Weekend flyers and beginners want a small camera drone that goes in a jacket pocket or school bag and shows its pictures live on their own phone. The product is a foldable mini camera quadcopter with a twin-stick hand controller, which also holds the phone. It flies indoors and outdoors in calm, dry air. Its owner unfolds it by hand, aims the camera by hand before take-off, and changes a broken rotor blade at home with one small screwdriver. A second, fixed view straight down helps with landing. The controller should look like that of a larger camera drone, upright antennas included, and run on cells sold in any shop.

The maker is a toy moulder with hand assembly lines. Only two of the moulding tools may have side slides.

| Target or limit | Value |
|---|---|
| Yearly volume | 300,000 sets |
| Aircraft folded, blades laid back | at most 150 × 115 × 60 mm |
| Aircraft mass with battery | at most 130 g |
| Aircraft supply | 3.7 V nominal |
| Hover time | 0.12 h (about 7 min) |
| Full-throttle lift, down to half battery | at least 1.5 × weight |
| Arms | stay open at full throttle; fold at no more than 2 N at the rotor |
| Nose camera | aims from level to at least 50° down |
| Charging | from a 5 V, 0.5 A USB port |
| Controller, antennas folded | at most 160 × 100 × 60 mm |
| Phone | up to 72 mm wide, 9 mm thick, 220 g |
| Fall onto a wooden floor, both units | 1 m, still working |

The designer's answer:

**Rotor size comes first**

Hover time and folded size pull against each other, so I start with lift. At an estimated 117 g each rotor carries 0.117 × 9.81 / 4 = 0.29 N. A 113 mm rotor sweeps 0.010 m², so the air goes through it at about 3.5 m/s and the ideal power is 0.29 × 3.5 = 1.0 W. At half that efficiency I need 2 W at the shaft.

The simple alternative is a 55 mm propeller directly on each motor. Ideal power for a given lift goes with 1/diameter, so it would need twice as much, and even without gear losses the hover time would nearly halve. I take the large rotor and gear it down.

An 8 × 16 mm coreless motor gives 1 mN m at 45,000 rpm. Through 5 to 1 at 85% that is 4.3 mN m at 9,000 rpm. Hover at 6,700 rpm needs 2 W / 702 rad/s = 2.8 mN m. The stall peak is 4 × 5 × 0.85 = 17 mN m, and I size the drive and the arm hinges for it.

**Folding long arms beside a short body**

The rotor centres stand 169 mm apart in front, 177 mm behind and 158 mm fore and aft. The front discs clear the nose by about 2 mm in plan. This takes arms of 72.5 and 79 mm on hinges only 78 mm apart along the body.

If all four arms folded in one level, each pair would share those 78 mm less two pod radii, which leaves about 28 mm per arm. Side by side, they would add a pod's width to each flank. So I use two levels. The rear hinges sit 24 mm below the front ones; the rear arms fold forward first, and the front arms then fold rearward above them.

The stack is tight: a folded rear hub passes 2 mm under the front hinge boss. Only 17 mm lie between that hub and the ground, so an upright motor, 20 mm long with its shaft, would not fit. The motor therefore lies in the arm, and the pod is about 12 mm high. A 9-tooth nylon pinion drives a 45-tooth acetal crown gear under the rotor. At 17 N mm on a 9.25 mm radius, the teeth carry 1.8 N at stall.

The rotor shaft is headed steel with ground journals. It runs in two bronze bushes 2 mm long, whose middles lie 8.75 mm apart. A collar on the shaft locates the gear, and 0.12 mm of end float remains.

Each hub is a lower bar with two 2.5 mm pins, and its cap is held by one screw. The polypropylene blades swing freely on the pins: spin straightens them, they lie back for packing, and that one screw releases them. The hub is acetal because it is pressed onto a knurl.

**Holding an arm open without a lock**

A button lock would add a piece and a spring to each arm. Instead, the lower shell has a moulded leaf beside each hinge, 16 mm long and 7.5 N/mm stiff. Its nose drops into a notch 0.7 mm deep in the arm's root, one for open and one for folded.

The nose is moulded 0.35 mm too deep, so it still presses with 0.35 × 7.5 = 2.6 N at rest. I estimate 30 N mm to start an open arm off its stop, against the rotor's 17, and 60 to 80 N mm to leave the notch. At 72.5 mm that is at most 1.1 N on the rotor.

The arm turns on two 5 mm trunnions, one in the lower shell and one in the canopy, so closing the canopy completes all four hinges. The 0.15 mm clearance lets a rotor rock about 1 mm up or down.

**Arms, hull and tooling**

Each arm is an upper shell and a lower cover in frosted ABS, so its lamp shows through. They close on the motor with three 1.4 mm screws. The rear shell is symmetrical and serves both sides; the covers are handed by their notches, and the front shells by their slanted step. Six vents over each motor let heat out.

The body is a lower shell, an inner deck and a canopy, also in ABS, with walls mostly 1.05 to 1.25 mm thick. Everything moulded has to leave a straight-opening tool except two pieces. I spend the slides on the stick cap, with its dome under a thumb plate, and on the forked antenna. Elsewhere I shape the undercuts away: the camera's pegs drop into slots open at the top, which fingers of the canopy then close, and lips in the phone holder are cored through its floor.

**Battery and current**

The pack slides in from the tail on two rails and latches with a moulded tongue, which about 5 N releases. Its 600 mAh cell is rated at 25C, or 15 A. Four motors at full throttle take 4 × 2.2 = 8.8 A. The flight controller holds the sum to 9.5 A, below the 12 A fuse and the 15 A plug. A motor that draws over 4 A for 0.2 s counts as blocked, and all four stop. The pack slides out to charge: a micro-USB socket on its board feeds a linear charger set to 0.4 A, because the USB port gives no more than 0.5 A.

The flight board lies on the deck above the battery. Each arm's four wires leave through a slot in the round end of its root, are pinched by ribs in the hull, and end in one keyed plug.

**Two cameras**

The nose camera turns on two pegs, with a squeezed O-ring on each for friction. Stops limit it to level and 60° down. The second camera looks through the belly cover, under the bought Wi-Fi video board.

**The controller**

A built-in lithium cell would need its own charger, so I use three AA cells, which lie between the sticks. Marks and shoulders in the bay keep a reversed cell off its plus contact. One board carries the sticks, nine keys and the radio. The antennas are dummies that fold on steel pins.

The phone holder must open about 80 mm from a case 70 mm deep. A single slide won't fit, so a slide runs in a sleeve, 40 mm each. The spring presses a 72 mm phone with 5.3 N. With rubber pads at a friction of 0.6, two faces hold 2 × 0.6 × 5.3 = 6.4 N against the phone's 2.2 N, and both jaws end in lips. At full opening the lips stand 76 mm apart, and there is over 10 mm of height under them.

**Assembly and service**

1. Press pinions, gears and bushes. Lay motor and shaft in the arm shell, press on the hub with an anvil under the collar, close the cover, and hang the blades.
2. Drop the nose camera into the open hull, plug it into the video board, and screw on the belly cover.
3. Lay in the battery plug, the four arms and the deck. Screw down the flight board, solder the battery plug's leads to it and push in seven lead plugs.
4. Close the canopy with six screws from below, and slide in the battery.

To change an arm, the owner undoes those six screws and one plug.

**Check against the brief**

- Folded size: met, about 130 × 101 × 50 mm. The width is over the blades; the pods alone take 93 mm. Loose blades can swing out beyond it.
- Mass: 117 g by adding up the pieces, so met on paper before the changes called for below. The whole set comes to 310 g: 117 for the aircraft, 124 for the controller and 69 for its cells.
- Supply: met, one 3.7 V cell.
- Hover time: missed once the guards are on. At 117 g it is 0.6 Ah / 4.6 A = 0.13 h from a full discharge, against 0.12 h, but at 130 g the current rises to about 4.6 × (130 / 117)^1.5 = 5.4 A, which leaves 0.11 h. Before release the cell must grow to 0.75 Ah, of which 5.4 × 0.12 = 0.65 Ah is used; to be tested. At the same width and thickness it is about 41 × 0.75 / 0.6 = 51 mm long, and the pack has room for 41.7, so pack and latch have to be lengthened with it.
- Lift: missed. I estimate 1.5 × weight on a full cell, but 1.3 at half charge. Less mass would help most, but the blade guards called for below may bring the aircraft to its limit of 130 g. Before release a stronger drive must therefore give at least 1.5 × 130 / (1.3 × 117) = 1.28 times the lift at half charge. On the same rotors that takes about 8.8 × 1.28^1.5 = 12.7 A, so the controller's limit, the fuse, the pack's protection, which may trip from 12 A, and the arms' plugs have to be raised with it.
- Arms: met on paper with the present motors, 30 against 17 N mm open and at most 1.1 N to fold. But the leaf stays bent by 0.35 mm for life, and its ABS relaxes: with less than 17 / 30 = 57% of the preload left, a stalled rotor can start the arm off its stop. That loss has to be worked out before release, and the leaf stiffened if it is too great. The leaf's friction and wear are to be tested, and its hold has to be checked against the stronger drive's stall torque.
- Camera: met, level to 60° down.
- Charging: met on paper. With 10% for the charger's tolerance and 0.01 A for its lamp, the pack takes 0.4 × 1.1 + 0.01 = 0.45 A of the port's 0.5 A. An empty cell makes the charger give off (5 − 3) × 0.4 = 0.8 W, and that heat beside the cell is to be tested.
- Controller: met, about 144 × 86 × 52 mm with antennas folded.
- Phone: met for width and thickness; the grip is to be tested.
- Fall of 1 m: to be tested, above all on the long front legs and the hinges.
- Volume: the tooling limit is kept, with slides in two tools. An output of 300,000 sets a year isn't shown yet; the number of cavities and the hand assembly time per set must be settled first. Cost isn't worked out here.

The blades run unguarded. That saves mass and folded width, and leaves only the hinged blades, which give way, and the blocked-motor cut-off to protect fingers. For beginners in a living room that is too little: before release each rotor must get a guard that keeps fingers off the blades and comes off for packing. Guards, stronger drive and larger cell together may add 130 − 117 = 13 g at most; whether they can be made that light is still to be shown. None of these changes is in the model yet: it still has unguarded rotors, the present motors, the 600 mAh cell, and the current limit, fuse, protection and arm plugs that go with them.

design.py (build123d, millimetres) builds the pieces and their assembly, and ends with product, the parts list, where each made piece names the folder of its shop programs. Its other words: bodies: what moves as one, the first standing still; joins: how the copies of a body hold; joints: a tree, each at 0 in the pose drawn; stops: copies that meet at the end of a range; couples: gears, screws, belts and cables; followers: pushed along until they touch; springs: their two ends; cables: drawn only; order: each copy with the way it comes from, and how far; show: about six seconds of the product at work; beside: lies by the product; limbs: a latch, tab or flap that bends as part of its piece; yearly: how many are made in a year; spec: the ratings, loads, sizes and flows of such a product; drives: what moves each axis; tools: tool points with their payload; balances: it walks, flies, swims or balances. Part 1 of 4:

FILE: design.py
"""Foldable mini camera quadcopter, with its twin-stick hand controller.

The nose points to -y, so the aircraft's left side is +x. Pieces for that side are drawn, and the others mirrored.
"""

import math
from collections import namedtuple
from functools import cache

from build123d import *


def flipped(corners, side=-1):
    return [(side * x, *rest) for x, *rest in corners]


def both_sides(half):
    """A symmetric outline from its corners on +x."""
    return list(half) + flipped([c for c in reversed(half) if c[0] > 0])


def pairs(*spots):
    return [(side * x, y) for x, y in spots for side in (1, -1)]


# ---- Moulding and fastening
DRAFT = 1
WALL, CANOPY_WALL = 1.05, 1.1
PLAY = 0.2  # between moulded faces that pass each other
TIGHT = 0.03  # on the diameter, beside a shoulder or in a groove's grip
KNURLED = 0.09  # on the diameter as drawn; the crests of the rotor shaft's diamond knurls stand another 0.1 over it
LEAD_IN = 0.3
PAD_CORNER = 1  # of die-cut pads
Screw = namedtuple("Screw", "d length head pilot clear boss")
ARM_SCREW = Screw(d=1.4, length=4, head=2.7, pilot=1.1, clear=1.6, boss=3.4)
BODY_SCREW = Screw(d=1.7, length=6, head=3.2, pilot=1.35, clear=2, boss=3.8)
CASE_SCREW = Screw(d=2.2, length=6.5, head=4.2, pilot=1.75, clear=2.5, boss=4.8)

# ---- Arms. An arm's origin is its hinge, in the seam between shell and cover; x runs out to the rotor.
Arm = namedtuple("Arm", "hinge length sweep fold step skew half_width foot_d")
FRONT = Arm(hinge=(21.8, -43, 34.5), length=72.5, sweep=-30.5, fold=110, step=16, skew=0.5, half_width=6.3, foot_d=4.4)
REAR = Arm(hinge=(22.2, 35, 10.5), length=79, sweep=33, fold=-120, step=27, skew=0, half_width=5.8, foot_d=5.6)
ROOT_R, ROOT_HALF = 5.5, 3.5
BEAM_HALF, NECK_HALF_WIDTH, RAMP = 5.7, 5.3, 4
POD_R, POD_HALF, POD_EDGE = 11.4, 6, 1.5
CROWN_DISC_R, CROWN_DISC_TOP = 8.6, 6.5
TIP_RIB_ANGLES = (-25, 0, 25)  # at the pod's tip
LEG_D = 6.6
TRUNNION_D, TRUNNION_LENGTH, TRUNNION_CORE, HINGE_BORE, HINGE_BOSS_D = 5, 3, 2, 5.15, 7.7
WIRE_SLOT, WIRE_SLOT_HALF = 1.7, 75  # its height, and half its angle, in the round end of the root
ROOT_SCREW_X, ROOT_BOSS_D = 14, 4.8
SCREW_SEAT = -1.2
LUG_BACK, LUG_Y, LUG_D, LUG_TOP = 11.5, 8.2, 3.8, 4.3
DOWEL_BACK, DOWEL_Y, DOWEL_D, POD_RIB_TOP = 8.5, 8.5, 1.6, -3.8
VENT_BACKS, VENT_Y, VENT_SIZE = (15.5, 20, 25.5), 1.6, (2.2, 1.6)
CROSS_RIB_PAST_STEP, SPINE_RIB_DEPTH = 10, 1.2
SIDE_TAB_BACK, SIDE_TAB = 24, (3.4, 0.8, 4.6)  # on both flanks of a rear cover
WIRE_WAYS = {FRONT: 204, REAR: 153}  # the bearing on which the wires leave a hinge
DETENT_DEPTH = 0.7
# The flanks of the detent, toward the leaf's root and its tip. Folding presses a front nose deeper in, so its flank is less steep
DETENT_FLANKS = {FRONT: (45, 42), REAR: (55, 35)}
LAMP_BACK, LAMP_Z, LAMP_RESTS = 37.5, -3.2, (-1, 3.3)
LAMP_BOARD = (10, 6.4, 0.8)
LAMP_WIRE_AT = (-3.4, 1.3)

# ---- Rotor drive: an 816 coreless motor lies in the arm, and drives a crown gear at 5 to 1
MOTOR_D, MOTOR_LENGTH, MOTOR_SHAFT_D, MOTOR_SHAFT_LENGTH = 8, 16, 1, 4
MOTOR_BACK, CRADLE_BACKS, MOTOR_END_PLAY = 11.4, (13.4, 22.8), 0.15  # from the rotor shaft
MOTOR_PAD = (7.5, 6, 1)  # self-adhesive; squeezed by a third, it holds the can against its torque
CRADLE_PLAY = 0.1  # all of it under the can, which the pad lifts onto its axis
MODULE, PINION_TEETH, CROWN_TEETH, PRESSURE_ANGLE = 0.4, 9, 45, 20
RATIO = CROWN_TEETH / PINION_TEETH
PINION_R = MODULE * PINION_TEETH / 2
PINION_WIDTH, PINION_BACK = 3, 10.8
PINION_ROOT_R = 1.3
# The crown is drawn at the bottom of its float. Over the float the contact ratio is 1.5 or more, and the backlash 0.19 to 0.07.
CROWN_FACE = (8.8, 9.7)  # inner and outer radius of the teeth
CROWN_ROOT, CROWN_TIP, BACKLASH, END_FLOAT = -2.45, -1.55, 0.2, 0.12
BUSH_BORE, BUSH_D, BUSH_LENGTH, BUSH_PROUD = 2, 4, 2, 0.15
BUSH_SEATS = {1: 3.3, -1: 3.45}  # the inner faces, above and below the seam; thrust lifts the gear against the upper one
CROWN_BOTTOM, CROWN_TOP, CROWN_HUB_D, SPOKES = -3.3, BUSH_SEATS[1] - END_FLOAT, 4.8, 5
JOURNAL_D, GEAR_SEAT_D, HUB_SEAT_D, SHAFT_POINT = 1.97, 2.2, 1.7, 0.2  # the hub's seat passes through the bush with its knurl
COLLAR_D, COLLAR = 3.1, (-BUSH_SEATS[-1], -2.8)  # the gear is pressed home on it, and it runs on the lower bush
SHAFT_BOTTOM, GEAR_SEAT, HUB_SEAT, SHAFT_TOP = -5.3, (COLLAR[1], 2.6), 6.5, 9.5

# ---- Rotors, in the height of their arm
HUB_LENGTH, HUB_WIDTH, PIN_R, PIN_D = 21, 7.6, 6.5, 2.5
HUB_BOTTOM, HUB_SKIRT_D, HUB_PLATE = 6.8, 5, (9.1, 10.3)
CAP_BOTTOM, CAP_THICK, CAP_RIB = 13, 2.5, 0.9
BLADE_Z, BLADE_ROOT_THICK, BLADE_ROOT_R, BLADE_ROOT_LENGTH = 11.65, 2.4, 3.2, 8
BLADE_LENGTH, BLADE_THICK, BLADE_SWING = 50, 0.8, (-108, 111)  # back and forward from radial, until it meets hub and cap
LEADING_EDGE = [(1, 2.4), (5, 5.2), (9.5, 6.9), (15, 7), (30, 6.1), (BLADE_LENGTH, 4.6)]
TRAILING_EDGE = [(BLADE_LENGTH, -4.4), (32, -6.2), (17, -7.9), (11, -7.5), (5.5, -4.7), (1, -2.4)]
# Station, pitch, camber and height of the blade's sections
BLADE_ROWS = [(-1, 0, 0.1, 0), (4.5, 7, 0.4, 0), (10, 17, 1.2, 0), (15.5, 18, 1.4, -0.1), (21, 17, 1.4, -0.4), (26.5, 15.5, 1.4, -0.7),
              (32, 14, 1.4, -1), (37.5, 12.5, 1.4, -1.3), (43, 11.5, 1.4, -1.6), (48.5, 10.5, 1.4, -1.9), (54, 9.5, 1.4, -2.2)]
# Each corner: arm, side, sense seen from above, bearing of the hub bar, and each blade's lag from radial
Corner = namedtuple("Corner", "name arm side sense hub lags")
CORNERS = [Corner("front left", FRONT, 1, -1, 74, (95, -25)), Corner("front right", FRONT, -1, 1, 95, (-91, 27)),
           Corner("rear left", REAR, 1, 1, 150, (69, -94)), Corner("rear right", REAR, -1, -1, 96, (90, 67))]

# ---- Body. Its pieces are drawn about the middle of the rotor pattern, on the table.
FLOOR_Z, DECK_Z = REAR.hinge[2] - ROOT_HALF - PLAY, FRONT.hinge[2] - ROOT_HALF - PLAY  # the plates that the arms lie on
UNDER_DECK = DECK_Z - 1.25  # the front plate is the wider, and so a little thicker
SKIRT_Z, SKIRT_Y = REAR.hinge[2] + ROOT_HALF + PLAY, 14.3  # behind this the canopy reaches down to the rear arms
NOSE = [(16.6, -78.6, 4), (24.6, -72.4, 6), (27.7, -65, 12)]
CANOPY_PLAN = both_sides([*NOSE, (30, -30, 4), (29.3, -25, 3), (20.2, -15.6, 5), (19.4, 3, 30), (18.8, 25, 15), (14.3, 46, 2.5)])
# Along the canopy: y; the spine's top, half width and step; the crease's x and z; the outer edge's x and z
CANOPY_ROWS = [
    (-79, 34.4, 2.4, 0.5, 10.5, 33.5, 18.5, 32.6), (-73.5, 39.2, 2.6, 0.9, 14.5, 37, 24.5, 33.9),
    (-66, 42.8, 3.1, 1.1, 19, 40.2, 27.6, 36.6), (-58, 44.8, 3.8, 1.3, 21.8, 42, 28.2, 38.8),
    (-50, 46, 5, 1.4, 22.9, 43.2, 28.7, 40), (-42, 46.7, 7.3, 1.4, 23.4, 43.8, 29.2, 40.7),
    (-34, 47.1, 11.8, 1.2, 23.8, 44.1, 29.7, 41.3), (-26, 47.2, 16, 0.8, 23, 44.3, 29.5, 41.6),
    (-18, 47.2, 15.2, 0.4, 18.6, 44.9, 25, 41), (-10, 47, 13.6, 0.3, 16, 45.2, 20.6, 40.8),
    (-2, 46.7, 12.8, 0.3, 15.2, 45, 19.8, 40.5), (6, 46.3, 12.3, 0.3, 14.7, 44.7, 19.4, 40.2),
    (14, 45.7, 11.8, 0.3, 14.2, 44.2, 19.1, 39.8), (22, 45, 11.2, 0.3, 13.6, 43.6, 18.8, 39.3),
    (30, 44.2, 10.1, 0.3, 12.5, 42.9, 17.7, 38.8), (38, 43.1, 9.2, 0.3, 11.9, 42, 16, 38.6),
    (46.5, 39.6, 8.4, 0.3, 11.4, 38.8, 14.3, 36.6)]
SHOULDER_PLAN = [(12, SKIRT_Y), (19, SKIRT_Y), (28.8, 21.7, 2), (30, 25, 3), (28, 43.5, 2), (23.5, 48, 2), (12, 48)]
# A point and the normal of a shoulder's roof, and of its rear slope
SHOULDER_FACETS = [((19.5, 30, 26), (0.5, 0, 1)), ((19.5, 43.5, 26), (0.7, 1, 1))]
EYE_PLAN = [(26.3, -55.4, 1.4), (21.8, -56.3, 3), (16.3, -66, 12), (12.8, -74.6, 1.2), (19.2, -71.8, 6), (25.4, -63.6, 10)]
# Across an eye: y; x and z of its inner edge, its crown and its outer edge
EYE_ROWS = [(-76, 8, 35.8, 14, 36.9, 20, 33.6), (-70, 11.5, 38.2, 18, 40.3, 25, 34.2), (-64, 14.5, 40.2, 21.3, 42.2, 28, 35.8),
            (-58, 18, 41.2, 23.8, 42.8, 29.5, 37.4), (-52, 20.5, 41.2, 25.5, 41.6, 30.5, 37.6)]
EYE_FOOT, EYE_LAMP_AT, EYE_LAMP_TURN = 33.4, (20, -64.5, DECK_Z + 0.6), 237
POWER_KEY_Y, POWER_KEY_D, POWER_KEY_TOP, POWER_KEY_SEAT = -17.6, 7.6, 47.4, 44.8
REAR_PLATE = [(14.2, 15.2), (18.8, 15.2, 1), (21.5, 20.4, 3), (27, 22.4, 3), (29.4, 28, 6), (28, 43.5, 2), (23.5, 48, 2)]
TUB_HALF, TUB_FRONT, TUB_END, SIDE_WALL_END, SILL = 13.5, -58, 13.6, 42, (44.5, 45.8)
TUB_BOW, CHIN, CHIN_Z = [(11.7, TUB_FRONT, 2), (TUB_HALF, -55, 3)], [(7.5, -46.5, 2), (TUB_HALF, -40.5, 3)], 18
RECESS_WALL = [(14.4, -40.5), (15.7, -40.5), (15.7, -24), (18.7, -14), (17.4, -13.6), (14.4, -23.8)]  # behind a folded front arm
# The hinge detent is a tapered leaf of 7.5 N/mm, strained by 0.35% at rest and 0.95% in folding. An open arm leaves its stop at 30 N mm
# and its notch at 60 to 80, against the 17 of its rotor's peak torque. Its faces are given from the hinge's axis
LEAF_LENGTH, LEAF_AT_NOSE, LEAF_AT_ROOT, LEAF_WINDOW = 16, (5.6, 7.2), (4.9, 7.4), (4, 8.25)
LEAF_PRELOAD, LEAF_FOOT, LEAF_SLIT = 0.35, 2.2, 0.9  # its nose is moulded so much deeper than the notch lets it sit
FORK_Y, CHANNEL_Y, WIRE_GRIP = -47, 39.7, 1.6  # ribs that pinch an arm's wires, clear of the canopy
OPEN_STOPS = {FRONT: (6.8, 4.6), REAR: (5.5, 5.6)}  # each post's place along the arm, and its diameter
STOP_SPIGOT_D, STOP_SPIGOT_LENGTH, REAR_STOP_REACH = 3, 1.6, 8.6
FRONT_FOLD_STOP, REAR_FOLD_STOP_X = [(20, 6.2), (24, 6.11), (25, 9), (19, 9)], 17.8  # along and off the arm
NOSE_SCREW_AT, WAIST_SCREW_AT = (13.9, -63.6), (16.2, -8)
DECK_PEG_AT, DECK_PEG_D, DECK_PEG_TOP = (15.6, 10), 2.2, 33.2
BELLY_PLAN, BELLY_Z, BELLY_HATCH = (-12, 12, -42, 6), 3, (-9, 9, -34.5, -1.5)
BELLY_SCREWS, BELLY_CAMERA_Y, BELLY_VENT_YS = [(0, -38), (0, 2)], -27, (-18, -15, -12, -9)
BELLY_SCREW_SEAT, BELLY_LENS_SEAT = FLOOR_Z - WALL - 1.1, BELLY_Z + 3.3
VIDEO_BOARD, VIDEO_AT, VIDEO_SCREWS = (17, 31, 0.8), (0, -18, 9.2), [(6, -13), (-6, 13)]
VIDEO_SOCKET, VIDEO_SOCKET_YS = (6, 3, 1.6), {1: -13, -1: 1.5}  # for the cameras' flat leads, above and below
DECK_SPAN, BATTERY_VENTS = (-14.5, 17), [(-7.5, 7.5, y, y + 2.5) for y in range(16, 42, 4)]

# ---- Camera: z along its line of sight, x along its pegs
CAMERA_AT, CAMERA_TILT, CAMERA_MOST_TILT = (0, -68.8, 22.6), 10, 60
CAMERA_WIDTH, CAMERA_HEIGHT, CAMERA_FRONT, CAMERA_BACK = 18.4, 11, 8.5, 5.5
CAMERA_RECESS = (13, 6.6, 0.7)
PEG_D, PEG_SLOT, PEG_END, CHEEK = 4, 4.15, 11.6, (9.9, 11.7)
RING_CORD, PEG_RING_X = 1, 9.6  # an O-ring on each peg, squeezed by a fifth, gives the friction
CAMERA_SCREW_X, CAMERA_STOP = 6.5, 6.8
LENS_D, LENS_LENGTH, SENSOR, SENSOR_PLAY = 6, 3, (8, 8, 2), 0.05
LEAD_SLOT, LEAD_SLOT_Y = (5.2, 1.2), 1.5  # passes the end of the flat lead
LENS_SEAT = CAMERA_FRONT - CAMERA_RECESS[2] - 0.2 - LENS_LENGTH

# ---- Battery pack
PACK_HALF, PACK_SPAN, PACK_BOTTOM, PACK_SEAM, PACK_TOP = 11.7, (-16, 47.5), 15, 23, 29
POUCH, POUCH_AT = (20, 41, 9), (0, 25.4, 18.3)
BULKHEAD, BULKHEAD_GAP = (3.45, 4.75), (22.5, 25)  # between the board and the cell; the cell's leads pass through its gap
WELD_RIDGE = (0.45, 0.3)  # the energy director
LATCH_HALF, LATCH_ROOT, LATCH_END, LATCH_THICK = 5.4, 24, 51, (2.4, 1.3)  # 5 N on its tab frees it, at 0.6% strain
LATCH_BARB, LATCH_GAP, LATCH_LIFT = 1.3, 0.35, 4.3
RAIL, ROOF_RAIL, RAIL_TOP, ROOF_Z, RAMP_RISE = (9.1, 10.45), (7.9, 9.3), PACK_BOTTOM - 0.05, PACK_TOP + 0.15, 1.3
GUIDES, GUIDE_PLAY = [(-16.5, -9, -2), (33, 37, SIDE_WALL_END - 0.5)], 0.15  # each one's start, and where its ramp begins and ends
PACK_BOARD, PACK_BOARD_AT = (20.4, 18, 0.8), (0, -5.6, 18.9)
PACK_CELL_PADS, SOCKET_PAD_Y, CHARGE_LAMP_AT = [(-6.8, 6.6), (2, 6.3)], -6, (6.2, -5.2)
USB_Y, USB_OPENING = 0.5, 8.4  # micro-USB B, in the board's coordinates
USB_SOCKET, USB_MOUTH, USB_TONGUE = (5, 7.5, 2.5), (4, 6.9, 1.85), (3.7, 3.7, 0.6)
SOCKET, SOCKET_PIN_PITCH, SOCKET_FUNNEL = (9.4, 6, 3.2), 3, 0.5
BLADE_PITCH, PLUG_BLADE = 4.4, (2.8, 5, 0.8)  # tabs 2.8 x 0.8 to DIN 46244
SOCKET_Y, PLUG_Z = PACK_SPAN[0] + 0.1, PACK_BOARD_AT[2] + PACK_BOARD[2] + SOCKET[2] / 2
PLUG_SPAN, PLUG_HEIGHT, PLUG_NECK, PLUG_GROOVE, PLUG_FLOAT = (-22, PACK_SPAN[0] - 0.3), 3.6, 7.2, (-19.3, -17.8), 0.1
SHELF_SPAN, SHELF_TOP = (-22.3, -17), PLUG_Z - PLUG_HEIGHT / 2 - PLUG_FLOAT

# ---- Flight board
FLIGHT_PLAN, FLIGHT_THICK, FLIGHT_AT = (-13.5, 13.5, -25, 22.8), 0.8, (0, -6, 33.4)
FLIGHT_SCREWS = pairs((10.6, -4), (10.6, 20))
FLIGHT_REST, FLIGHT_REST_GAP = (-22.6, -21.4), 0.1  # a rib under each edge of the board's nose, along its y
PAD_PITCH, PAD_HOLE, PLUG_HOLE = 1.5, 0.8, 1.3
HEADER_WIDTH, HEADER_HEIGHT, HEADER_WALL, HEADER_MATED = 3.5, 4.5, 0.6, 5.6  # keyed wire-to-board sockets
ARM_HEADER_X, ARM_HEADER_YS = 11.5, {FRONT: -15.5, REAR: 8.8}  # from the front: lamp minus and plus, motor plus and minus
NOSE_HEADER_Y, EYE_HEADER_X = -22.7, 7  # a row of three: right eye, video lead, left eye
BATTERY_PADS = pairs((BLADE_PITCH / 2, -18.6))
BAROMETER_AT, FOAM = (5.5, 0), (7, 7, 4)
SWITCH, SWITCH_HEIGHT, POWER_SWITCH_HEIGHT, SWITCH_STEM_D, KEY_TRAVEL = (4.5, 4.5, 3), 3.8, 12, 2.2, 0.25
KEY_FREE = 0.3  # between a key's flange and its seat, so that no key holds its switch down

# ---- Hand controller. Its pieces are drawn about the middle between the sticks, on the table.
CONTROLLER_AT = (-4.5, -210.3, 0)
CASE_WALL, CASE_SEAM, CASE_FACE, CASE_DRAFT = 1.8, 22, 38, 1.5
FACE_EDGE = 2.6
CASE_BOTTOM, BACK_BEVEL = -35, (7, 3.2)
CORNER_WALL = [(49, 33.3), (66.8, 30.5)]
CASE_PLAN = both_sides([(20, 34.6, 80), (38, 33.9, 10), (43, 32.7, 8), (*CORNER_WALL[0], 10), (*CORNER_WALL[1], 3.6), (70.6, 14, 40),
                        (71.9, -2, 60), (70.2, -22.5, 20), (68, -28.5, 8), (58, CASE_BOTTOM, 10)])
PANEL_DEPTH = 0.5
UPPER_PANEL = both_sides([(34, 19.3, 2), (49.3, 31.2, 1), (70, 28), (70, 40)])
LOWER_PANEL = both_sides([(31.5, -13.2, 2), (41, -22.5, 2), (75, -22.5), (75, -40)])
LIGHT_HOLES = [(5.8 + 4.9 * k, 23.3) for k in range(4)]
STICK_X, STICK_Z, STICK_TILT = 51.3, 34, 25
BEZEL_R, BEZEL_HOLE_R, BEZEL_TOP = 19.2, 12.1, 40.6
DOME_R, DOME_RIM, DOME_WALL, NECK_R = 13, 1, 1.2, 3.2  # heights are above the stick's pivot
THUMB_R, THUMB_DISH_R, THUMB_RIM, THUMB_TOP, THUMB_GROOVES, THUMB_BEADS = 9.6, 6, 14.6, 18, 32, 18
STICK_BODY, STEM_D, STEM_FLATS, STEM_TOP, STEM_SHOULDER = (13, 13, 9), 4, 3, 11.5, 6.5
STICK_LEGS, STICK_LEG_HOLE, POT_HOLE = pairs((5.8, 5), (5.8, -5)), 1.5, 1  # the frame's four legs take the thumb's force
POT_PINS = [[(k * 2.5, -8.7) for k in (-1, 0, 1)], [(-8.7, k * 2.5) for k in (-1, 0, 1)]]
BUTTON_D, MAIN_BUTTON_D, BUTTON_TOP = 8.2, 12.4, 39.8
INNER_BUTTONS, CORNER_BUTTON, MAIN_BUTTON_AT = [(19, 11.7), (24.6, -1.5)], (52.6, 22.8), (0, -4.4)
SHOULDER_KEY, SHOULDER_KEY_X, SHOULDER_KEY_Z = (18, 9, 2.6), 55.5, 23.75
SHOULDER_KEY_SEAT, SHOULDER_KEY_REACH = -CASE_WALL - 0.25, 5.2
SIDE_SWITCH_TAB_X, OVERTRAVEL = 3, 0.1
ANTENNA_X, ANTENNA_Y, ANTENNA_LEANS = 34.6, 40.6, (0, 2)
ANTENNA_LENGTH, ANTENNA_WIDTH, ANTENNA_OUTER, ANTENNA_INNER, ANTENNA_BLADE = 55.5, 10, 3.3, 3.8, 2.5
ANTENNA_HEEL, ANTENNA_TAPER_END, ANTENNA_FOLD = 4, 21, 96
MOUNT_FLANGE_D, MOUNT_NECK, MOUNT_LUG, ANTENNA_PIN_D, ANTENNA_PIN_LENGTH = 10, 5, 4.4, 2, 8
MOUNT_RING_SEAT = 0.6  # an O-ring in the lug, squeezed by a fifth, gives the friction
MOUNT_WALL = (31.8, 34.2)  # the case's wall lies between these
CASE_SCREWS = pairs((26, 30.6), (40, -26))
RADIO_BOARD_PLAN, RADIO_BOARD_Z, RADIO_BOARD_THICK = (-65, 65, -19, 27), 26, 1.6
RADIO_SCREWS = [*pairs((36, 17), (36, -15)), (0, 10)]
SOUND_SLOTS = [(-x - 2, -x, -18, 6) for x in range(42, 60, 4)]  # for the buzzer
CELL_D, CELL_LENGTH, CELL_PITCH, CELL_Z, SADDLE_XS = 14.3, 50.3, 15, 9, (-16, 16)  # IEC R6 (AA)
BAY, BAY_ROOF, DOOR, DOOR_SCREW_X = (58, 46, 16.5), 17.9, (74, 51, 3), 33.3
CONTACT_X, CONTACT_THICK, CONTACT_WIDTH, CONTACT_TAB, CONTACT_HOLE = 28.5, 0.25, 6, (RADIO_BOARD_THICK + 1, 1.5), 1.8
CONTACT_LEGS, CONTACT_BENDS, CONTACT_R = (12.5, 6, 3.5), (29.5, -66), 1
POLE_SHOULDER_X, POLE_SHOULDER, POLE_MARK_X, POLE_MARK = 24, (3.55, 4.85), 20, (4.6, 1, 0.3)
MINUS_STOP_X = 25.8  # a cell's flat end meets it before the contact takes a set

# ---- Phone holder: a slide in a sleeve, which together open 80 for a phone's width
HOOK_LEAN, HOOK_REACH, HOOK_LIP = 8, 4, (35, 36.6)  # both jaws lean over the phone, and end in a lip
CASE_HOOK, JAW_HOOKS = (-13, 13), [(14, 23.2), (-23.2, -14)]
HOLDER_PAD, HOLDER_PAD_Z, CASE_PAD_X = (8, 9, 1), 29.7, 8  # self-adhesive
HOLDER_SPAN, HOLDER_TRAVEL, HOLDER_TOP, HOLDER_RAIL = (CASE_BOTTOM - HOOK_REACH - 0.05, 30), 40, 24.2, 1.4
SLEEVE_HALF, SLEEVE_Z, SLEEVE_BARB = 17, (BAY_ROOF + 0.1, 19.3), 2.5
SLIDE_HALF, SLIDE_Z, SLIDE_TAB_Y, JAW = 13.3, (19.4, 20.9), 14, (48, 2)
SPRING_D, SPRING_WIRE, SPRING_Z, SPRING_POSTS, SPRING_POST_D = 4.7, 0.45, 21.8, (-31.3, 21.5), 3  # 5.3 N on a phone 72 wide


# ---- Drafted features. Each acts on the part that is being built.

def polar(r, degrees, at=(0, 0)):
    return at[0] + r * math.cos(math.radians(degrees)), at[1] + r * math.sin(math.radians(degrees))


def lean(height, draft=DRAFT):
    return abs(height) * math.tan(math.radians(draft))


def rect(x0, x1, y0, y1, r=0):
    (x0, x1), (y0, y1) = sorted((x0, x1)), sorted((y0, y1))
    return [(x0, y0, r), (x1, y0, r), (x1, y1, r), (x0, y1, r)]


def contour(corners, z=0, inset=0):
    """A face at height z through corners (x, y) or (x, y, radius), drawn in by inset."""
    if sum(a[0] * b[1] - a[1] * b[0] for a, b in zip(corners, [*corners[1:], corners[0]])) < 0:
        corners = corners[::-1]
    points, ends = [Vector(c[0], c[1], z) for c in corners], []
    for k, corner in enumerate(corners):
        u, v = (points[k] - points[k - 1]).normalized(), (points[(k + 1) % len(points)] - points[k]).normalized()
        turn = math.atan2(u.cross(v).Z, u.dot(v))
        inward = Vector(0, 0, 1).cross(u + v).normalized()
        tip = points[k] + inward * (inset / math.cos(turn / 2))
        r = max(corner[2] - math.copysign(1, turn) * inset, 0.15) if corner[2:] and corner[2] else 0
        back, bulge = r * abs(math.tan(turn / 2)), math.copysign(r / math.cos(turn / 2) - r, turn)
        ends.append((tip - u * back, tip + inward * bulge, tip + v * back) if r else (tip,))
    edges = []
    for here, ahead in zip(ends, [*ends[1:], ends[0]]):
        if len(here) == 3:
            edges.append(Edge.make_three_point_arc(*here))
        edges.append(Edge.make_line(here[-1], ahead[0]))
    return Face(Wire(edges))


def prism(corners, z0, z1, inset=0, draft=DRAFT):
    """The outline from z0 to z1, narrowing on the way by the draft."""
    return Solid.make_loft([contour(corners, z0, inset).outer_wire(), contour(corners, z1, inset + lean(z1 - z0, draft)).outer_wire()],
                           ruled=True)


def pad(corners, z0, z1, inset=0, draft=DRAFT, mode=Mode.ADD):
    add(prism(corners, z0, z1, inset, draft), mode=mode)


def pocket(corners, z0, z1, inset=0, draft=DRAFT):
    pad(corners, z0, z1, inset, draft, Mode.SUBTRACT)


def pads(outlines, z0, z1, inset=0, draft=DRAFT, mode=Mode.ADD):
    add([prism(corners, z0, z1, inset, draft) for corners in outlines], mode=mode)


def pockets(outlines, z0, z1, inset=0, draft=DRAFT):
    pads(outlines, z0, z1, inset, draft, Mode.SUBTRACT)


def turned(profile, spots=((0, 0),), mode=Mode.ADD):
    """A profile (r, z) or (r, z, corner radius), revolved about z at each spot."""
    solid = Solid.revolve(Plane.XZ * contour(profile), 360, Axis.Z)
    add([solid.translate((x, y, 0)) for x, y in spots], mode=mode)


def posts(spots, d, z0, z1, draft=0.6, mode=Mode.ADD):
    """Bosses of diameter d at their free end z1, standing on z0."""
    turned([(0, z0), (d / 2 + lean(z1 - z0, draft), z0), (d / 2, z1), (0, z1)], spots, mode)


def holes(spots, d, mouth, bottom, draft=0.0, lead_in=0.0):
    """Cored holes of diameter d at their mouth."""
    rim = [(d / 2 + lead_in, mouth), (d / 2, mouth + math.copysign(lead_in, bottom - mouth))] if lead_in else [(d / 2, mouth)]
    turned([(0, mouth), *rim, (d / 2 - lean(bottom - mouth, draft), bottom), (0, bottom)], spots, Mode.SUBTRACT)


def pilots(spots, screw, mouth, bottom):
    holes(spots, screw.pilot, mouth, bottom, 0.6, 0.15)


def strip(start, end, width):
    """The outline of a rib or slot between two points."""
    way = math.degrees(math.atan2(end[1] - start[1], end[0] - start[0]))
    return [polar(width / 2, way + turn, at) for at, turn in ((start, 90), (start, -90), (end, -90), (end, 90))]


def rod(d, start, end, mode=Mode.ADD):
    """A cylinder between two points."""
    way = Vector(end) - Vector(start)
    add(Solid.make_cylinder(d / 2, way.length, Plane(start, z_dir=way)), mode=mode)


def across(corners, x0, x1):
    """An outline (y, z), drawn out from x0 to x1."""
    return Solid.extrude(Plane.YZ.offset(x0) * contour(corners), Vector(x1 - x0, 0, 0))


def ramp(y0, z0, y1, z1, x0, x1):
    """Cuts a lead-in on the end of a rib: its edge leaves the height z0 at y0, and has fallen back to z1 at y1."""
    clear = z0 + math.copysign(0.5, z0 - z1)
    add(across([(y0, z0), (y1, z1), (y1, clear), (y0, clear)], x0, x1), mode=Mode.SUBTRACT)


def mirrored(piece, plane=Plane.YZ):
    with BuildPart() as other:
        add(piece)
        mirror(about=plane, mode=Mode.REPLACE)
    return other.part


# ---- Arms: an upper shell and a lower cover, which close on the motor

def beam(arm, up, wall=0):
    """One half of the faceted beam, from inside the root to the pod; with wall, the room in it."""
    bevel = 0.9 - wall / 2
    rows = [(arm.step - RAMP / 2 + wall / 2, ROOT_R - 0.3, ROOT_HALF - 0.3, arm.skew),
            (arm.step + RAMP / 2 + wall / 2, arm.half_width, BEAM_HALF, arm.skew),
            (arm.length - POD_R + 3, NECK_HALF_WIDTH, BEAM_HALF, 0)]
    sections = []
    for x, half, high, skew in rows:
        half, high = half - wall, high - wall
        side = [(half, 0), (half - lean(high, 1.5), high - bevel), (half - lean(high, 1.5) - bevel, high)]
        sections.append(Wire.make_polygon([(x + skew * y, y, up * z) for y, z in both_sides(side)]))
    return Solid.make_loft(sections, ruled=True)


def root(arm, up, wall=0):
    """One half of the slim root, round about the hinge; with wall, the room in it."""
    end, sections = arm.step + RAMP / 2 + wall, []
    for z, inset in ((0, 0), (ROOT_HALF - wall - 0.6, lean(ROOT_HALF)), (ROOT_HALF - wall, 0.6)):
        r, z = ROOT_R - 1.4 * wall - inset, up * z
        sides = Wire.make_polygon([(0, -r, z), (end - arm.skew * r, -r, z), (end + arm.skew * r, r, z), (0, r, z)], close=False)
        sections.append(Wire([*sides.edges(), Edge.make_three_point_arc((0, r, z), (-r, 0, z), (0, -r, z))]))
    return Solid.make_loft(sections, ruled=True)


def lug_spots(arm):
    return [(arm.length - LUG_BACK, y) for y in (LUG_Y, -LUG_Y)]


def dowel_spots(arm):
    return [(arm.length - DOWEL_BACK, y) for y in (DOWEL_Y, -DOWEL_Y)]


def arm_screw_spots(arm):
    return [(ROOT_SCREW_X, 0), *lug_spots(arm)]


def cross_rib_x(arm):
    return arm.step + CROSS_RIB_PAST_STEP


def arm_half(arm, up):
    """What shell (up = 1) and cover (up = -1) have in common: skin, motor cradles, bush seat and trunnion."""
    pod, seat, end = [(arm.length, 0)], BUSH_SEATS[up] + BUSH_PROUD, ROOT_HALF + TRUNNION_LENGTH
    top = CROWN_DISC_TOP if up > 0 else POD_HALF
    disc = [(CROWN_DISC_R, POD_HALF), (CROWN_DISC_R - 0.4, top)] if up > 0 else []
    under_disc = [(CROWN_DISC_R - 0.7, POD_HALF - WALL), (CROWN_DISC_R - 1.1, top - WALL)] if up > 0 else []
    skin = [(0, 0), (POD_R, 0), (POD_R - lean(POD_HALF), POD_HALF, POD_EDGE), *disc, (0, top)]
    hollow = [(0, 0), (POD_R - WALL, 0), (POD_R - WALL - lean(POD_HALF), POD_HALF - WALL, POD_EDGE - WALL), *under_disc,
              (BUSH_D / 2 + WALL + 0.1, top - WALL), (BUSH_D / 2 + WALL, seat), (0, seat)]
    motor_face, motor_tail = arm.length - MOTOR_BACK + MOTOR_END_PLAY, arm.length - MOTOR_BACK - MOTOR_LENGTH - MOTOR_END_PLAY
    cradles = [arm.length - back for back in CRADLE_BACKS] + [motor_face + 0.6, motor_tail - 0.6]
    with BuildPart() as room:
        add([root(arm, up, WALL), beam(arm, up, WALL)])
        pockets([rect(x - 0.63, x + 0.63, -POD_R, POD_R) for x in cradles], up * BEAM_HALF, 0, draft=0.6)
        posts([(0, 0)], 2 * ROOT_R - 2, up * ROOT_HALF, up * WIRE_SLOT, mode=Mode.SUBTRACT)  # a thick floor under the trunnion
        posts([(ROOT_SCREW_X, 0)], ROOT_BOSS_D, up * BEAM_HALF, 0, mode=Mode.SUBTRACT)
        turned([(r, up * z, *edge) for r, z, *edge in hollow], pod)
    with BuildPart() as half:
        add([root(arm, up), beam(arm, up)])
        turned([(r, up * z, *edge) for r, z, *edge in skin], pod)
        posts([polar(POD_R - 1, angle, pod[0]) for angle in TIP_RIB_ANGLES], 2.8, 0, up * (POD_HALF - 2), DRAFT)
        lug_x, lug_y = arm.length - LUG_BACK - LUG_D / 2, LUG_Y + LUG_D / 2
        pad([(lug_x, -lug_y, LUG_D / 2), (arm.length - 4, -lug_y), (arm.length - 4, lug_y), (lug_x, lug_y, LUG_D / 2)], 0,
            LUG_TOP if up > 0 else SCREW_SEAT)
        trunnion = [(0, 0), (TRUNNION_D / 2, 0), (TRUNNION_D / 2, end - LEAD_IN), (TRUNNION_D / 2 - LEAD_IN, end), (0, end)]
        turned([(r, up * z) for r, z in trunnion])
        add(room.part, mode=Mode.SUBTRACT)
        holes([(0, 0)], TRUNNION_CORE, up * end, up * (ROOT_HALF + 0.6), 3)
        rod(MOTOR_D + CRADLE_PLAY, (motor_tail, 0, -CRADLE_PLAY / 2), (motor_face, 0, -CRADLE_PLAY / 2), Mode.SUBTRACT)
        rod(MOTOR_D - 2.6, (motor_tail - 2, 0, 0), (motor_face + 3, 0, 0), Mode.SUBTRACT)
        holes(pod, BUSH_D - TIGHT, up * seat, up * (BUSH_SEATS[up] + BUSH_LENGTH), lead_in=0.2)
    return half.part


def wire_slot():
    """At the seam, so that the wires are laid in with their plug on, and stay still while the arm folds"""
    return prism([(1, 0), *(polar(ROOT_R + 3, 180 + k * WIRE_SLOT_HALF) for k in (-1, -0.4, 0.4, 1))], -0.5, WIRE_SLOT)


@cache
def arm_shell(arm):
    rib_x = cross_rib_x(arm)
    with BuildPart() as shell:
        add(arm_half(arm, 1))
        add(wire_slot(), mode=Mode.SUBTRACT)
        holes([(arm.length, 0)], BUSH_BORE + 0.8, CROWN_DISC_TOP, 0)
        pilots([(ROOT_SCREW_X, 0)], ARM_SCREW, 0, ROOT_HALF)
        holes([(ROOT_SCREW_X, 0)], ARM_SCREW.boss, BEAM_HALF, ROOT_HALF - 0.25, 5)
        pilots(lug_spots(arm), ARM_SCREW, 0, LUG_TOP - 0.9)
        holes(dowel_spots(arm), DOWEL_D + 0.15, 0, LUG_TOP - WALL, 0.6, 0.15)
        # The cross rib's two legs reach into the cover, and locate it
        inside = arm.half_width - WALL - 0.35
        pad(rect(rib_x - 0.6, rib_x + 0.6, -inside - 0.5, inside + 0.5), BEAM_HALF - 0.9, 2.2, draft=0.6)
        pads([rect(rib_x - 0.57, rib_x + 0.57, y * 2.6, y * (inside + 0.5)) for y in (1, -1)], 2.2, 0, draft=0.6)
        pads([rect(rib_x - 0.54, rib_x + 0.54, y * 2.7, y * inside) for y in (1, -1)], 0, -1.2, draft=0.6)
        if arm is FRONT:
            pad(rect(arm.step + RAMP / 2 + 1, arm.length - MOTOR_BACK - MOTOR_LENGTH - 0.7, -0.55, 0.55), BEAM_HALF - 0.5,
                BEAM_HALF - WALL - SPINE_RIB_DEPTH, draft=0.6)
        with BuildSketch(Plane.XY.offset(BEAM_HALF)):
            with Locations([(arm.length - back, y) for back in VENT_BACKS for y in (VENT_Y, -VENT_Y)]):
                RectangleRounded(*VENT_SIZE, 0.4)
        extrude(amount=-WALL, mode=Mode.SUBTRACT)
    return shell.part


@cache
def arm_cover(arm):
    pod, floor, under_bush = [(arm.length, 0)], -arm.hinge[2], -BUSH_SEATS[-1] - BUSH_LENGTH
    lamp_x = arm.length - LAMP_BACK
    with BuildPart() as cover:
        add(arm_half(arm, -1))
        # A hollow leg under the pod: long in front, a stub behind
        turned([(0, -POD_HALF + 0.3), (LEG_D / 2, -POD_HALF + 0.3), (arm.foot_d / 2, floor, 0.8), (0, floor)], pod)
        holes(pod, BUSH_D - 0.7, under_bush, floor + WALL, DRAFT)
        pads([strip(polar(BUSH_D / 2 + 0.5, angle, pod[0]), polar(POD_R - 0.8, angle, pod[0]), 1) for angle in range(45, 360, 90)],
             -POD_HALF + 0.8, POD_RIB_TOP)
        turned([(0, 0), (DOWEL_D / 2, 0), (DOWEL_D / 2 - 0.02, 1.4), (DOWEL_D / 2 - 0.2, 1.6), (0, 1.6)], dowel_spots(arm))
        holes([(ROOT_SCREW_X, 0)], ARM_SCREW.head + 0.35, -BEAM_HALF, SCREW_SEAT, DRAFT)
        holes(arm_screw_spots(arm), ARM_SCREW.clear, 0, SCREW_SEAT)
        pads([rect(lamp_x + x - 0.5, lamp_x + x + 0.5, -LAMP_BOARD[1] / 2, LAMP_BOARD[1] / 2) for x in LAMP_RESTS], -BEAM_HALF + 0.5,
             LAMP_Z)
        if arm is REAR:
            (long, proud, high), x = SIDE_TAB, arm.length - SIDE_TAB_BACK
            pads([rect(x - long / 2, x + long / 2, side * (NECK_HALF_WIDTH - 0.4), side * (NECK_HALF_WIDTH + proud + 0.2), 0.5)
                  for side in (1, -1)], 0, -high)
        # Detent notches, for the arm open and folded
        to_root, to_tip = DETENT_FLANKS[arm]
        for angle in (180 - arm.sweep, 180 - arm.sweep - arm.fold):
            apex = polar(ROOT_R - DETENT_DEPTH, angle)
            pocket([apex, polar(2, angle + 90 - to_root, apex), polar(2, angle - 90 + to_tip, apex)], -ROOT_HALF - 0.1, 0, draft=0.6)
    return cover.part


def make_front_left_shell():
    return arm_shell(FRONT)


def make_front_right_shell():
    return mirrored(arm_shell(FRONT), Plane.XZ)


def make_rear_shell():
    return arm_shell(REAR)


def make_front_left_cover():
    return arm_cover(FRONT)


def make_front_right_cover():
    return mirrored(arm_cover(FRONT), Plane.XZ)


def make_rear_left_cover():
    return arm_cover(REAR)


def make_rear_right_cover():
    return mirrored(arm_cover(REAR), Plane.XZ)


# ---- Rotor drive

def make_motor():
    """The can, with its face on z = 0, and the plastic brush plate at its tail."""
    with BuildPart() as motor:
        turned([(0, 0), (MOTOR_D / 2, 0, 0.3), (MOTOR_D / 2, -MOTOR_LENGTH), (0, -MOTOR_LENGTH)])
        turned([(0, 0), (1.4, 0), (1.4, 0.4), (0, 0.4)])
        turned([(0, 0.4), (MOTOR_SHAFT_D / 2 + 0.02, 0.4), (MOTOR_SHAFT_D / 2 + 0.02, -1.4), (MOTOR_D / 2 - 0.6, -1.4),
                (MOTOR_D / 2 - 0.6, -MOTOR_LENGTH + 2.9), (0, -MOTOR_LENGTH + 2.9)], mode=Mode.SUBTRACT)
    return motor.part


def make_motor_pad():
    with BuildPart() as rubber:
        with BuildSketch():
            RectangleRounded(*MOTOR_PAD[:2], PAD_CORNER)
        extrude(amount=MOTOR_PAD[2])
    return rubber.part


def make_motor_rotor():
    """Shaft and bell winding."""
    with BuildPart() as rotor:
        rod(MOTOR_SHAFT_D, (0, 0, -2), (0, 0, MOTOR_SHAFT_LENGTH))
        rod(MOTOR_D - 1.4, (0, 0, -MOTOR_LENGTH + 3), (0, 0, -1.5))
    return rotor.part


PINION_BASE_R = PINION_R * math.cos(math.radians(PRESSURE_ANGLE))


def half_angle(r):
    """Half a pinion tooth at the radius r, in degrees."""
    pitch, here = (math.tan(angle) - angle for angle in (math.acos(PINION_BASE_R / at) for at in (PINION_R, max(r, PINION_BASE_R))))
    return 90 / PINION_TEETH + math.degrees(pitch - here)


def make_pinion():
    """Involute teeth, with radial flanks under the base circle; the first tooth points along +x."""
    radii = [PINION_BASE_R + (PINION_R + MODULE - PINION_BASE_R) * k / 4 for k in range(5)]
    with BuildPart() as pinion:
        with BuildSketch():
            with BuildSketch(mode=Mode.PRIVATE) as tooth:
                with BuildLine():
                    flanks = [Spline([polar(r, way * half_angle(r)) for r in radii]) for way in (1, -1)]
                    Line(flanks[0] @ 1, flanks[1] @ 1)
                    Polyline(flanks[0] @ 0, (0, 0), flanks[1] @ 0)
                make_face()
            Circle(PINION_ROOT_R)
            with PolarLocations(0, PINION_TEETH):
                add(tooth.sketch)
        extrude(amount=PINION_WIDTH)
        holes([(0, 0)], MOTOR_SHAFT_D - KNURLED, 0, PINION_WIDTH, lead_in=0.1)
    return pinion.part


def crown_gap(r):
    """A tooth gap at the radius r: that of the rack which rolls on the pinion there, so its pressure angle grows outward."""
    rolling = r / RATIO
    half, slope = rolling * math.radians(half_angle(rolling)) + BACKLASH / 2, math.tan(math.acos(PINION_BASE_R / rolling))
    flank = [(half + (z + rolling) * slope, z) for z in (CROWN_ROOT, CROWN_TIP + 0.05)]
    return Wire.make_polygon([(-r, y, z) for y, z in both_sides(flank)])


def make_crown_gear():
    """A spoked face gear with its teeth upward; the first gap lies on -x, under the pinion."""
    inner, outer = CROWN_FACE
    gap = Solid.make_loft([crown_gap(r) for r in (inner - 0.1, (inner + outer) / 2, outer + 0.05)], ruled=True)
    with BuildPart() as gear:
        turned([(inner - 0.4, CROWN_BOTTOM), (outer, CROWN_BOTTOM), (outer, CROWN_TIP), (inner, CROWN_TIP), (inner, CROWN_ROOT),
                (inner - 0.4, CROWN_ROOT)])
        with PolarLocations(0, CROWN_TEETH):
            add(gap, mode=Mode.SUBTRACT)
        with BuildSketch(Plane.XZ):  # a spoke, deep at the hub and low where it passes under the pinion
            Polygon((2, CROWN_BOTTOM), (inner - 0.1, CROWN_BOTTOM), (inner - 0.1, CROWN_ROOT),
                    (PINION_BACK - PINION_WIDTH - 0.3, CROWN_ROOT), (2, -1.1), align=None)
        spoke = extrude(amount=0.7, both=True, mode=Mode.PRIVATE)
        with PolarLocations(0, SPOKES):
            add(spoke)
        turned([(0, CROWN_BOTTOM), (CROWN_HUB_D / 2, CROWN_BOTTOM), (CROWN_HUB_D / 2 - 0.3, CROWN_TOP), (0, CROWN_TOP)])
        holes([(0, 0)], COLLAR_D + PLAY, CROWN_BOTTOM, COLLAR[1])
        holes([(0, 0)], GEAR_SEAT_D - KNURLED, COLLAR[1], CROWN_TOP, lead_in=0.2)
    return gear.part


def shaft_profile(stock=0):
    """Two journals, with stock for grinding, the thrust collar, and the knurled seats of the crown gear and the hub."""
    journal, gear, hub = JOURNAL_D / 2 + stock, GEAR_SEAT_D / 2, HUB_SEAT_D / 2
    return [(0, SHAFT_BOTTOM), (JOURNAL_D / 2 - SHAFT_POINT, SHAFT_BOTTOM), (journal, SHAFT_BOTTOM + SHAFT_POINT), (journal, COLLAR[0]),
            (COLLAR_D / 2, COLLAR[0]), (COLLAR_D / 2, COLLAR[1]), (gear, GEAR_SEAT[0]), (gear, GEAR_SEAT[1]),
            (journal, GEAR_SEAT[1] + LEAD_IN), (journal, HUB_SEAT - LEAD_IN), (hub, HUB_SEAT), (hub, SHAFT_TOP - SHAFT_POINT),
            (hub - SHAFT_POINT, SHAFT_TOP), (0, SHAFT_TOP)]


def make_rotor_shaft():
    with BuildPart() as shaft:
        turned(shaft_profile())
    return shaft.part


def make_bush():
    with BuildPart() as bush:
        Cylinder(BUSH_D / 2, BUSH_LENGTH, align=(Align.CENTER, Align.CENTER, Align.MIN))
        Hole(BUSH_BORE / 2)
        chamfer(bush.edges().filter_by(GeomType.CIRCLE), 0.15)
    return bush.part


# ---- Rotors

def make_hub():
    """The lower bar, with a pin for each blade and a boss for the cap's screw. It is pressed on until the shaft's end meets the step in
    its bore; acetal takes the knurl's bite without cracking."""
    pin_top = CAP_BOTTOM + 0.6
    with BuildPart() as hub:
        with BuildSketch(Plane.XY.offset(HUB_PLATE[0])):
            SlotOverall(HUB_LENGTH, HUB_WIDTH)
        extrude(amount=HUB_PLATE[1] - HUB_PLATE[0])
        posts([(0, 0)], HUB_SKIRT_D, HUB_PLATE[0], HUB_BOTTOM, 2)
        posts([(0, 0)], ARM_SCREW.boss, HUB_PLATE[1], CAP_BOTTOM)
        turned([(0, HUB_PLATE[1]), (PIN_D / 2, HUB_PLATE[1]), (PIN_D / 2, pin_top - LEAD_IN), (PIN_D / 2 - LEAD_IN, pin_top), (0, pin_top)],
               pairs((PIN_R, 0)))
        holes([(0, 0)], HUB_SEAT_D - KNURLED, HUB_BOTTOM, SHAFT_TOP, lead_in=0.2)
        pilots([(0, 0)], ARM_SCREW, CAP_BOTTOM, SHAFT_TOP)
    return hub.part

def make_hub_cap():
    """The ribbed upper bar, with its underside on z = 0."""
    floor = 1.5
    with BuildPart() as cap:
        with BuildSketch():
            SlotOverall(HUB_LENGTH, HUB_WIDTH)
        extrude(amount=CAP_THICK, taper=DRAFT)
        fillet(cap.edges().group_by(Axis.Z)[-1], 0.35)
        with BuildSketch(Plane.XY.offset(floor)):
            SlotOverall(HUB_LENGTH - 2 * WALL, HUB_WIDTH - 2 * WALL)
            Rectangle(HUB_LENGTH, CAP_RIB, mode=Mode.SUBTRACT)
            with Locations(pairs((PIN_R, 0))):
                Rectangle(CAP_RIB, HUB_WIDTH, mode=Mode.SUBTRACT)
            Circle(ARM_SCREW.head / 2 + CAP_RIB, mode=Mode.SUBTRACT)
        extrude(amount=CAP_THICK, mode=Mode.SUBTRACT)
        holes([(0, 0)], ARM_SCREW.head + PLAY, CAP_THICK, WALL)
        holes([(0, 0)], ARM_SCREW.clear, 0, WALL)
        holes(pairs((PIN_R, 0)), PIN_D + 0.15, 0, 0.8, lead_in=0.15)
    return cap.part


def blade_sheet(over, under):
    """The twisted, cambered sheet that a blade is cut from, between two heights off its mean surface."""
    sections, half = [], 10
    for x, pitch, camber, z in BLADE_ROWS:
        mean = [Vector(x, y, z + y * math.tan(math.radians(pitch)) - camber * (y / half) ** 2) for y in (-half, 0, half)]
        top, bottom = ([p + Vector(0, 0, h) for p in mean] for h in (over, under))
        sections.append(Wire([Edge.make_spline(top), Edge.make_line(top[2], bottom[2]), Edge.make_spline(bottom[::-1]),
                              Edge.make_line(bottom[0], top[0])]))
    return Solid.make_loft(sections)


@cache
def make_blade_a():
    """Turns anticlockwise; its pin is at the origin."""
    sheet = blade_sheet(BLADE_THICK / 2, -BLADE_THICK / 2)
    with BuildPart() as blade:
        with BuildSketch() as plan:
            with BuildLine():
                Spline(LEADING_EDGE)
                Line(LEADING_EDGE[-1], TRAILING_EDGE[0])
                Spline(TRAILING_EDGE)
                Line(TRAILING_EDGE[-1], LEADING_EDGE[0])
            make_face()
            fillet(plan.vertices().group_by(Axis.X)[-1], 1.5)
        extrude(amount=6, both=True)
        add(sheet, mode=Mode.INTERSECT)
        with BuildSketch():
            Circle(BLADE_ROOT_R)
            with Locations((BLADE_ROOT_LENGTH / 2, 0)):
                SlotOverall(BLADE_ROOT_LENGTH, 5.2)
        extrude(amount=BLADE_ROOT_THICK / 2, both=True)
        with BuildSketch(Plane.XY.offset(BLADE_ROOT_THICK / 2)):
            with Locations((BLADE_ROOT_LENGTH - 3.2, 0)):
                SlotOverall(4.8, 3.6)
        extrude(amount=-0.7, mode=Mode.SUBTRACT)
        holes([(0, 0)], PIN_D + PLAY, -BLADE_ROOT_THICK / 2, BLADE_ROOT_THICK / 2, lead_in=0.2)
    return blade.part


def make_blade_b():
    """Turns clockwise."""
    return mirrored(make_blade_a(), Plane.XZ)


# ---- Body

def beside_arm(arm, along, off, folded=False):
    """A point off the arm's axis, on the side that meets its stop, open or folded."""
    bearing = arm.sweep + arm.fold * folded
    return polar(off, bearing + math.copysign(90, arm.fold) * (1 if folded else -1), polar(along, bearing, arm.hinge))


STOP_SPOTS = {arm: beside_arm(arm, along, ROOT_R + d / 2 + 0.05) for arm, (along, d) in OPEN_STOPS.items()}
TAIL_SCREW_AT = STOP_SPOTS[REAR]


def canopy_crown(wall=0):
    """All that lies under the canopy's top: a raised spine, a wing each side of it, and a facet beyond the crease."""
    sections = []
    for k, (y, top, spine, step, crease_x, crease_z, edge_x, edge_z) in enumerate(CANOPY_ROWS):
        a, b = CANOPY_ROWS[max(k - 1, 0)], CANOPY_ROWS[min(k + 1, len(CANOPY_ROWS) - 1)]
        drop = wall * math.hypot(1, (b[1] - a[1]) / (b[0] - a[0]))
        spine_z = top - spine ** 2 / 250
        run = [(spine, spine_z), (spine + 0.6 + step, spine_z - step), (crease_x, crease_z),
               (edge_x + 0.4 * (edge_x - crease_x), edge_z + 0.55 * (edge_z - crease_z))]
        right, left = ([Vector(side * (x - 0.4 * wall), y, z - drop) for x, z in run] for side in (1, -1))
        edges = [Edge.make_spline([left[0], (0, y, top - drop), right[0]])]
        for side in (right, left):
            edges.append(Edge.make_line(side[0], side[1]))
            edges += [Edge.make_spline([p, (p + q) / 2 + Vector(0, 0, (q - p).length * bulge), q])
                      for p, q, bulge in ((side[1], side[2], 0.025), (side[2], side[3], 0.07))]
        foot = [right[3], Vector(right[3].X, y, 0), Vector(left[3].X, y, 0), left[3]]
        sections.append(Wire(edges + [Edge.make_line(p, q) for p, q in zip(foot, foot[1:])]))
    return Solid.make_loft(sections)


def canopy_skin(wall=0):
    """The canopy as one solid with its two rear shoulders; with wall, the room in it."""
    bottom = SKIRT_Z - wall
    with BuildPart() as shoulder:
        pad(SHOULDER_PLAN, bottom, DECK_Z, wall - lean(wall, 2), 2)
        for point, normal in SHOULDER_FACETS:
            split(bisect_by=Plane(point, z_dir=normal).offset(-wall), keep=Keep.BOTTOM)
    with BuildPart() as skin:
        pad(CANOPY_PLAN, bottom, POWER_KEY_TOP + 2, wall - lean(DECK_Z - bottom))
        add(canopy_crown(wall), mode=Mode.INTERSECT)
        add([shoulder.part, mirrored(shoulder.part)])
    return skin.part


def canopy_notches():
    """What is taken from the canopy's rim: all ahead of the skirt, the slots that the front arms swing in, and the battery's mouth."""
    x, y, z = FRONT.hinge
    swing = [(x, y), polar(ROOT_R + 0.4, FRONT.sweep - 90, (x, y)), polar(14, FRONT.sweep, polar(ROOT_R + 0.4, FRONT.sweep - 90, (x, y))),
             (x + 12, y + 12), (x, y + 12)]
    stow = [(18, y + 9.5), (x + 13, y + 9.5), (x + 13, y + 29), (18, y + 29)]
    notches = [prism(rect(-45, 45, -100, SKIRT_Y), 0, DECK_Z),
               prism(rect(-PACK_HALF - 0.7, PACK_HALF + 0.7, SIDE_WALL_END - 2, 60), SKIRT_Z - 2, ROOF_Z + 0.6)]
    for side in (1, -1):
        notches += [prism(flipped(swing, side), DECK_Z - 1, z + ROOT_HALF + PLAY),
                    prism(flipped(stow, side), DECK_Z - 1, z + BEAM_HALF + PLAY)]
    return notches


def make_canopy():
    skin, inside, notches, above = canopy_skin(), canopy_skin(CANOPY_WALL), canopy_notches(), POWER_KEY_TOP + 1
    camera_y, camera_z = CAMERA_AT[1:]
    with BuildPart() as fittings:  # all that hangs from the roof
        # A rail from the battery's mouth to the deck keeps the pack down
        pad(rect(-0.68, 0.68, DECK_SPAN[1] + 0.5, SILL[1] - 0.3), above, ROOF_Z, draft=0.6)
        ramp(SILL[1] - 5, ROOF_Z, SILL[1], ROOF_Z + 0.9, -1, 1)
        for arm in (FRONT, REAR):
            x, y, z = arm.hinge
            # Ribs tie each hinge's boss to its stop and to the side wall
            ribs = [strip((x, y), end, CANOPY_WALL) for end in (STOP_SPOTS[arm], (x + 10, y))]
            pads([*ribs, *map(flipped, ribs)], z + ROOT_HALF + PLAY, above, draft=-0.6)
            posts(pairs((x, y)), HINGE_BOSS_D, above, z + ROOT_HALF + PLAY)
            holes(pairs((x, y)), HINGE_BORE, z + ROOT_HALF + PLAY, above, 0.6, 0.45)
        posts(pairs(STOP_SPOTS[FRONT]), STOP_SPIGOT_D + PLAY + 2 * CANOPY_WALL, above, FRONT.hinge[2] + ROOT_HALF + PLAY)
        holes(pairs(STOP_SPOTS[FRONT]), STOP_SPIGOT_D + PLAY, FRONT.hinge[2] + ROOT_HALF + PLAY, above, 0.6, LEAD_IN)
        for spot, foot in ((NOSE_SCREW_AT, DECK_Z), (WAIST_SCREW_AT, DECK_Z + WALL), (TAIL_SCREW_AT, SKIRT_Z)):
            posts(pairs(spot), BODY_SCREW.boss, above, foot)
            pilots(pairs(spot), BODY_SCREW, foot, foot + BODY_SCREW.length)
        pads([rect(side * (WAIST_SCREW_AT[0] + 1.5), side * 22, WAIST_SCREW_AT[1] - 0.7, WAIST_SCREW_AT[1] + 0.7) for side in (1, -1)],
             above, DECK_Z + WALL, draft=0.6)
        # Two fingers shut the slots over the camera's pegs, and a post stops it level
        pads([rect(side * (CHEEK[0] + 0.05), side * (CHEEK[1] - 0.05), camera_y - 1.8, camera_y + 1.8) for side in (1, -1)], above,
             camera_z + PEG_SLOT / 2, draft=0.6)
        posts([(0, camera_y - CAMERA_FRONT + 2)], 2, above, camera_z + CAMERA_HEIGHT / 2 - 0.08)
        posts([(0, POWER_KEY_Y)], POWER_KEY_D + 2 * PLAY + 2 * CANOPY_WALL, above, POWER_KEY_SEAT)
    with BuildPart() as room:
        add([inside, *notches])
        add(fittings.part, mode=Mode.SUBTRACT)
    with BuildPart() as canopy:
        add(skin)
        add(room.part, mode=Mode.SUBTRACT)
        pockets([EYE_PLAN, flipped(EYE_PLAN)], EYE_FOOT, above, inset=-0.08)
        holes([(0, POWER_KEY_Y)], POWER_KEY_D + 2 * PLAY, POWER_KEY_SEAT, above, lead_in=0.45)
    return canopy.part


def eye(wall=0):
    sections = []
    for y, *run in EYE_ROWS:
        inner, crown, outer = (Vector(x, y, z - 1.25 * wall) for x, z in zip(run[::2], run[1::2]))
        foot = [outer, Vector(outer.X, y, DECK_Z - 1), Vector(inner.X, y, DECK_Z - 1), inner]
        sections.append(Wire([Edge.make_spline([inner, crown, outer]), *(Edge.make_line(p, q) for p, q in zip(foot, foot[1:]))]))
    return Solid.make_loft(sections) & prism(EYE_PLAN, EYE_FOOT - wall, POWER_KEY_TOP, wall)


@cache
def make_left_eye():
    """A teardrop lens over a lamp; it goes into its window from inside."""
    outside, inside = eye(), eye(1.15)
    with BuildPart() as lens:
        add(outside)
        add(inside, mode=Mode.SUBTRACT)
    return lens.part


def make_right_eye():
    return mirrored(make_left_eye())


def leaf_span(arm):
    """The y of the detent leaf's root and tip; its nose lies beside the hinge."""
    nose = LEAF_AT_NOSE[0] - ROOT_R + DETENT_DEPTH + LEAF_PRELOAD
    return arm.hinge[1] - LEAF_LENGTH, arm.hinge[1] + nose / math.tan(math.radians(DETENT_FLANKS[arm][1]))


def leaf_outline(arm):
    """The leaf with its nose, and a foot that a rounded buttress ties to the plate."""
    (x, y, _), (root_y, tip) = arm.hinge, leaf_span(arm)
    apex, foot, buttress = ROOT_R - DETENT_DEPTH - LEAF_PRELOAD, root_y - LEAF_FOOT, LEAF_WINDOW[1] + 0.8
    flank = (LEAF_AT_NOSE[0] - apex) / math.tan(math.radians(DETENT_FLANKS[arm][0]))
    corners = [(LEAF_AT_NOSE[1], tip), (LEAF_AT_NOSE[0], tip), (apex, y, 0.3), (LEAF_AT_NOSE[0], y - flank), (LEAF_AT_ROOT[0], root_y),
               (LEAF_AT_ROOT[0], foot), (buttress, foot), (buttress, root_y - 0.1), (LEAF_AT_ROOT[1], root_y - 0.1, 0.5)]
    return [(x - off, *rest) for off, *rest in corners]


def shelf_tunnel():
    """The room under the battery plug's shelf, which is cored through the hatch."""
    half = BELLY_HATCH[1] - 0.1
    return prism(rect(-half, half, SHELF_SPAN[0] - 0.5, SHELF_SPAN[1] + 0.5), FLOOR_Z - WALL - 0.5, SHELF_TOP - WALL, draft=0.6)
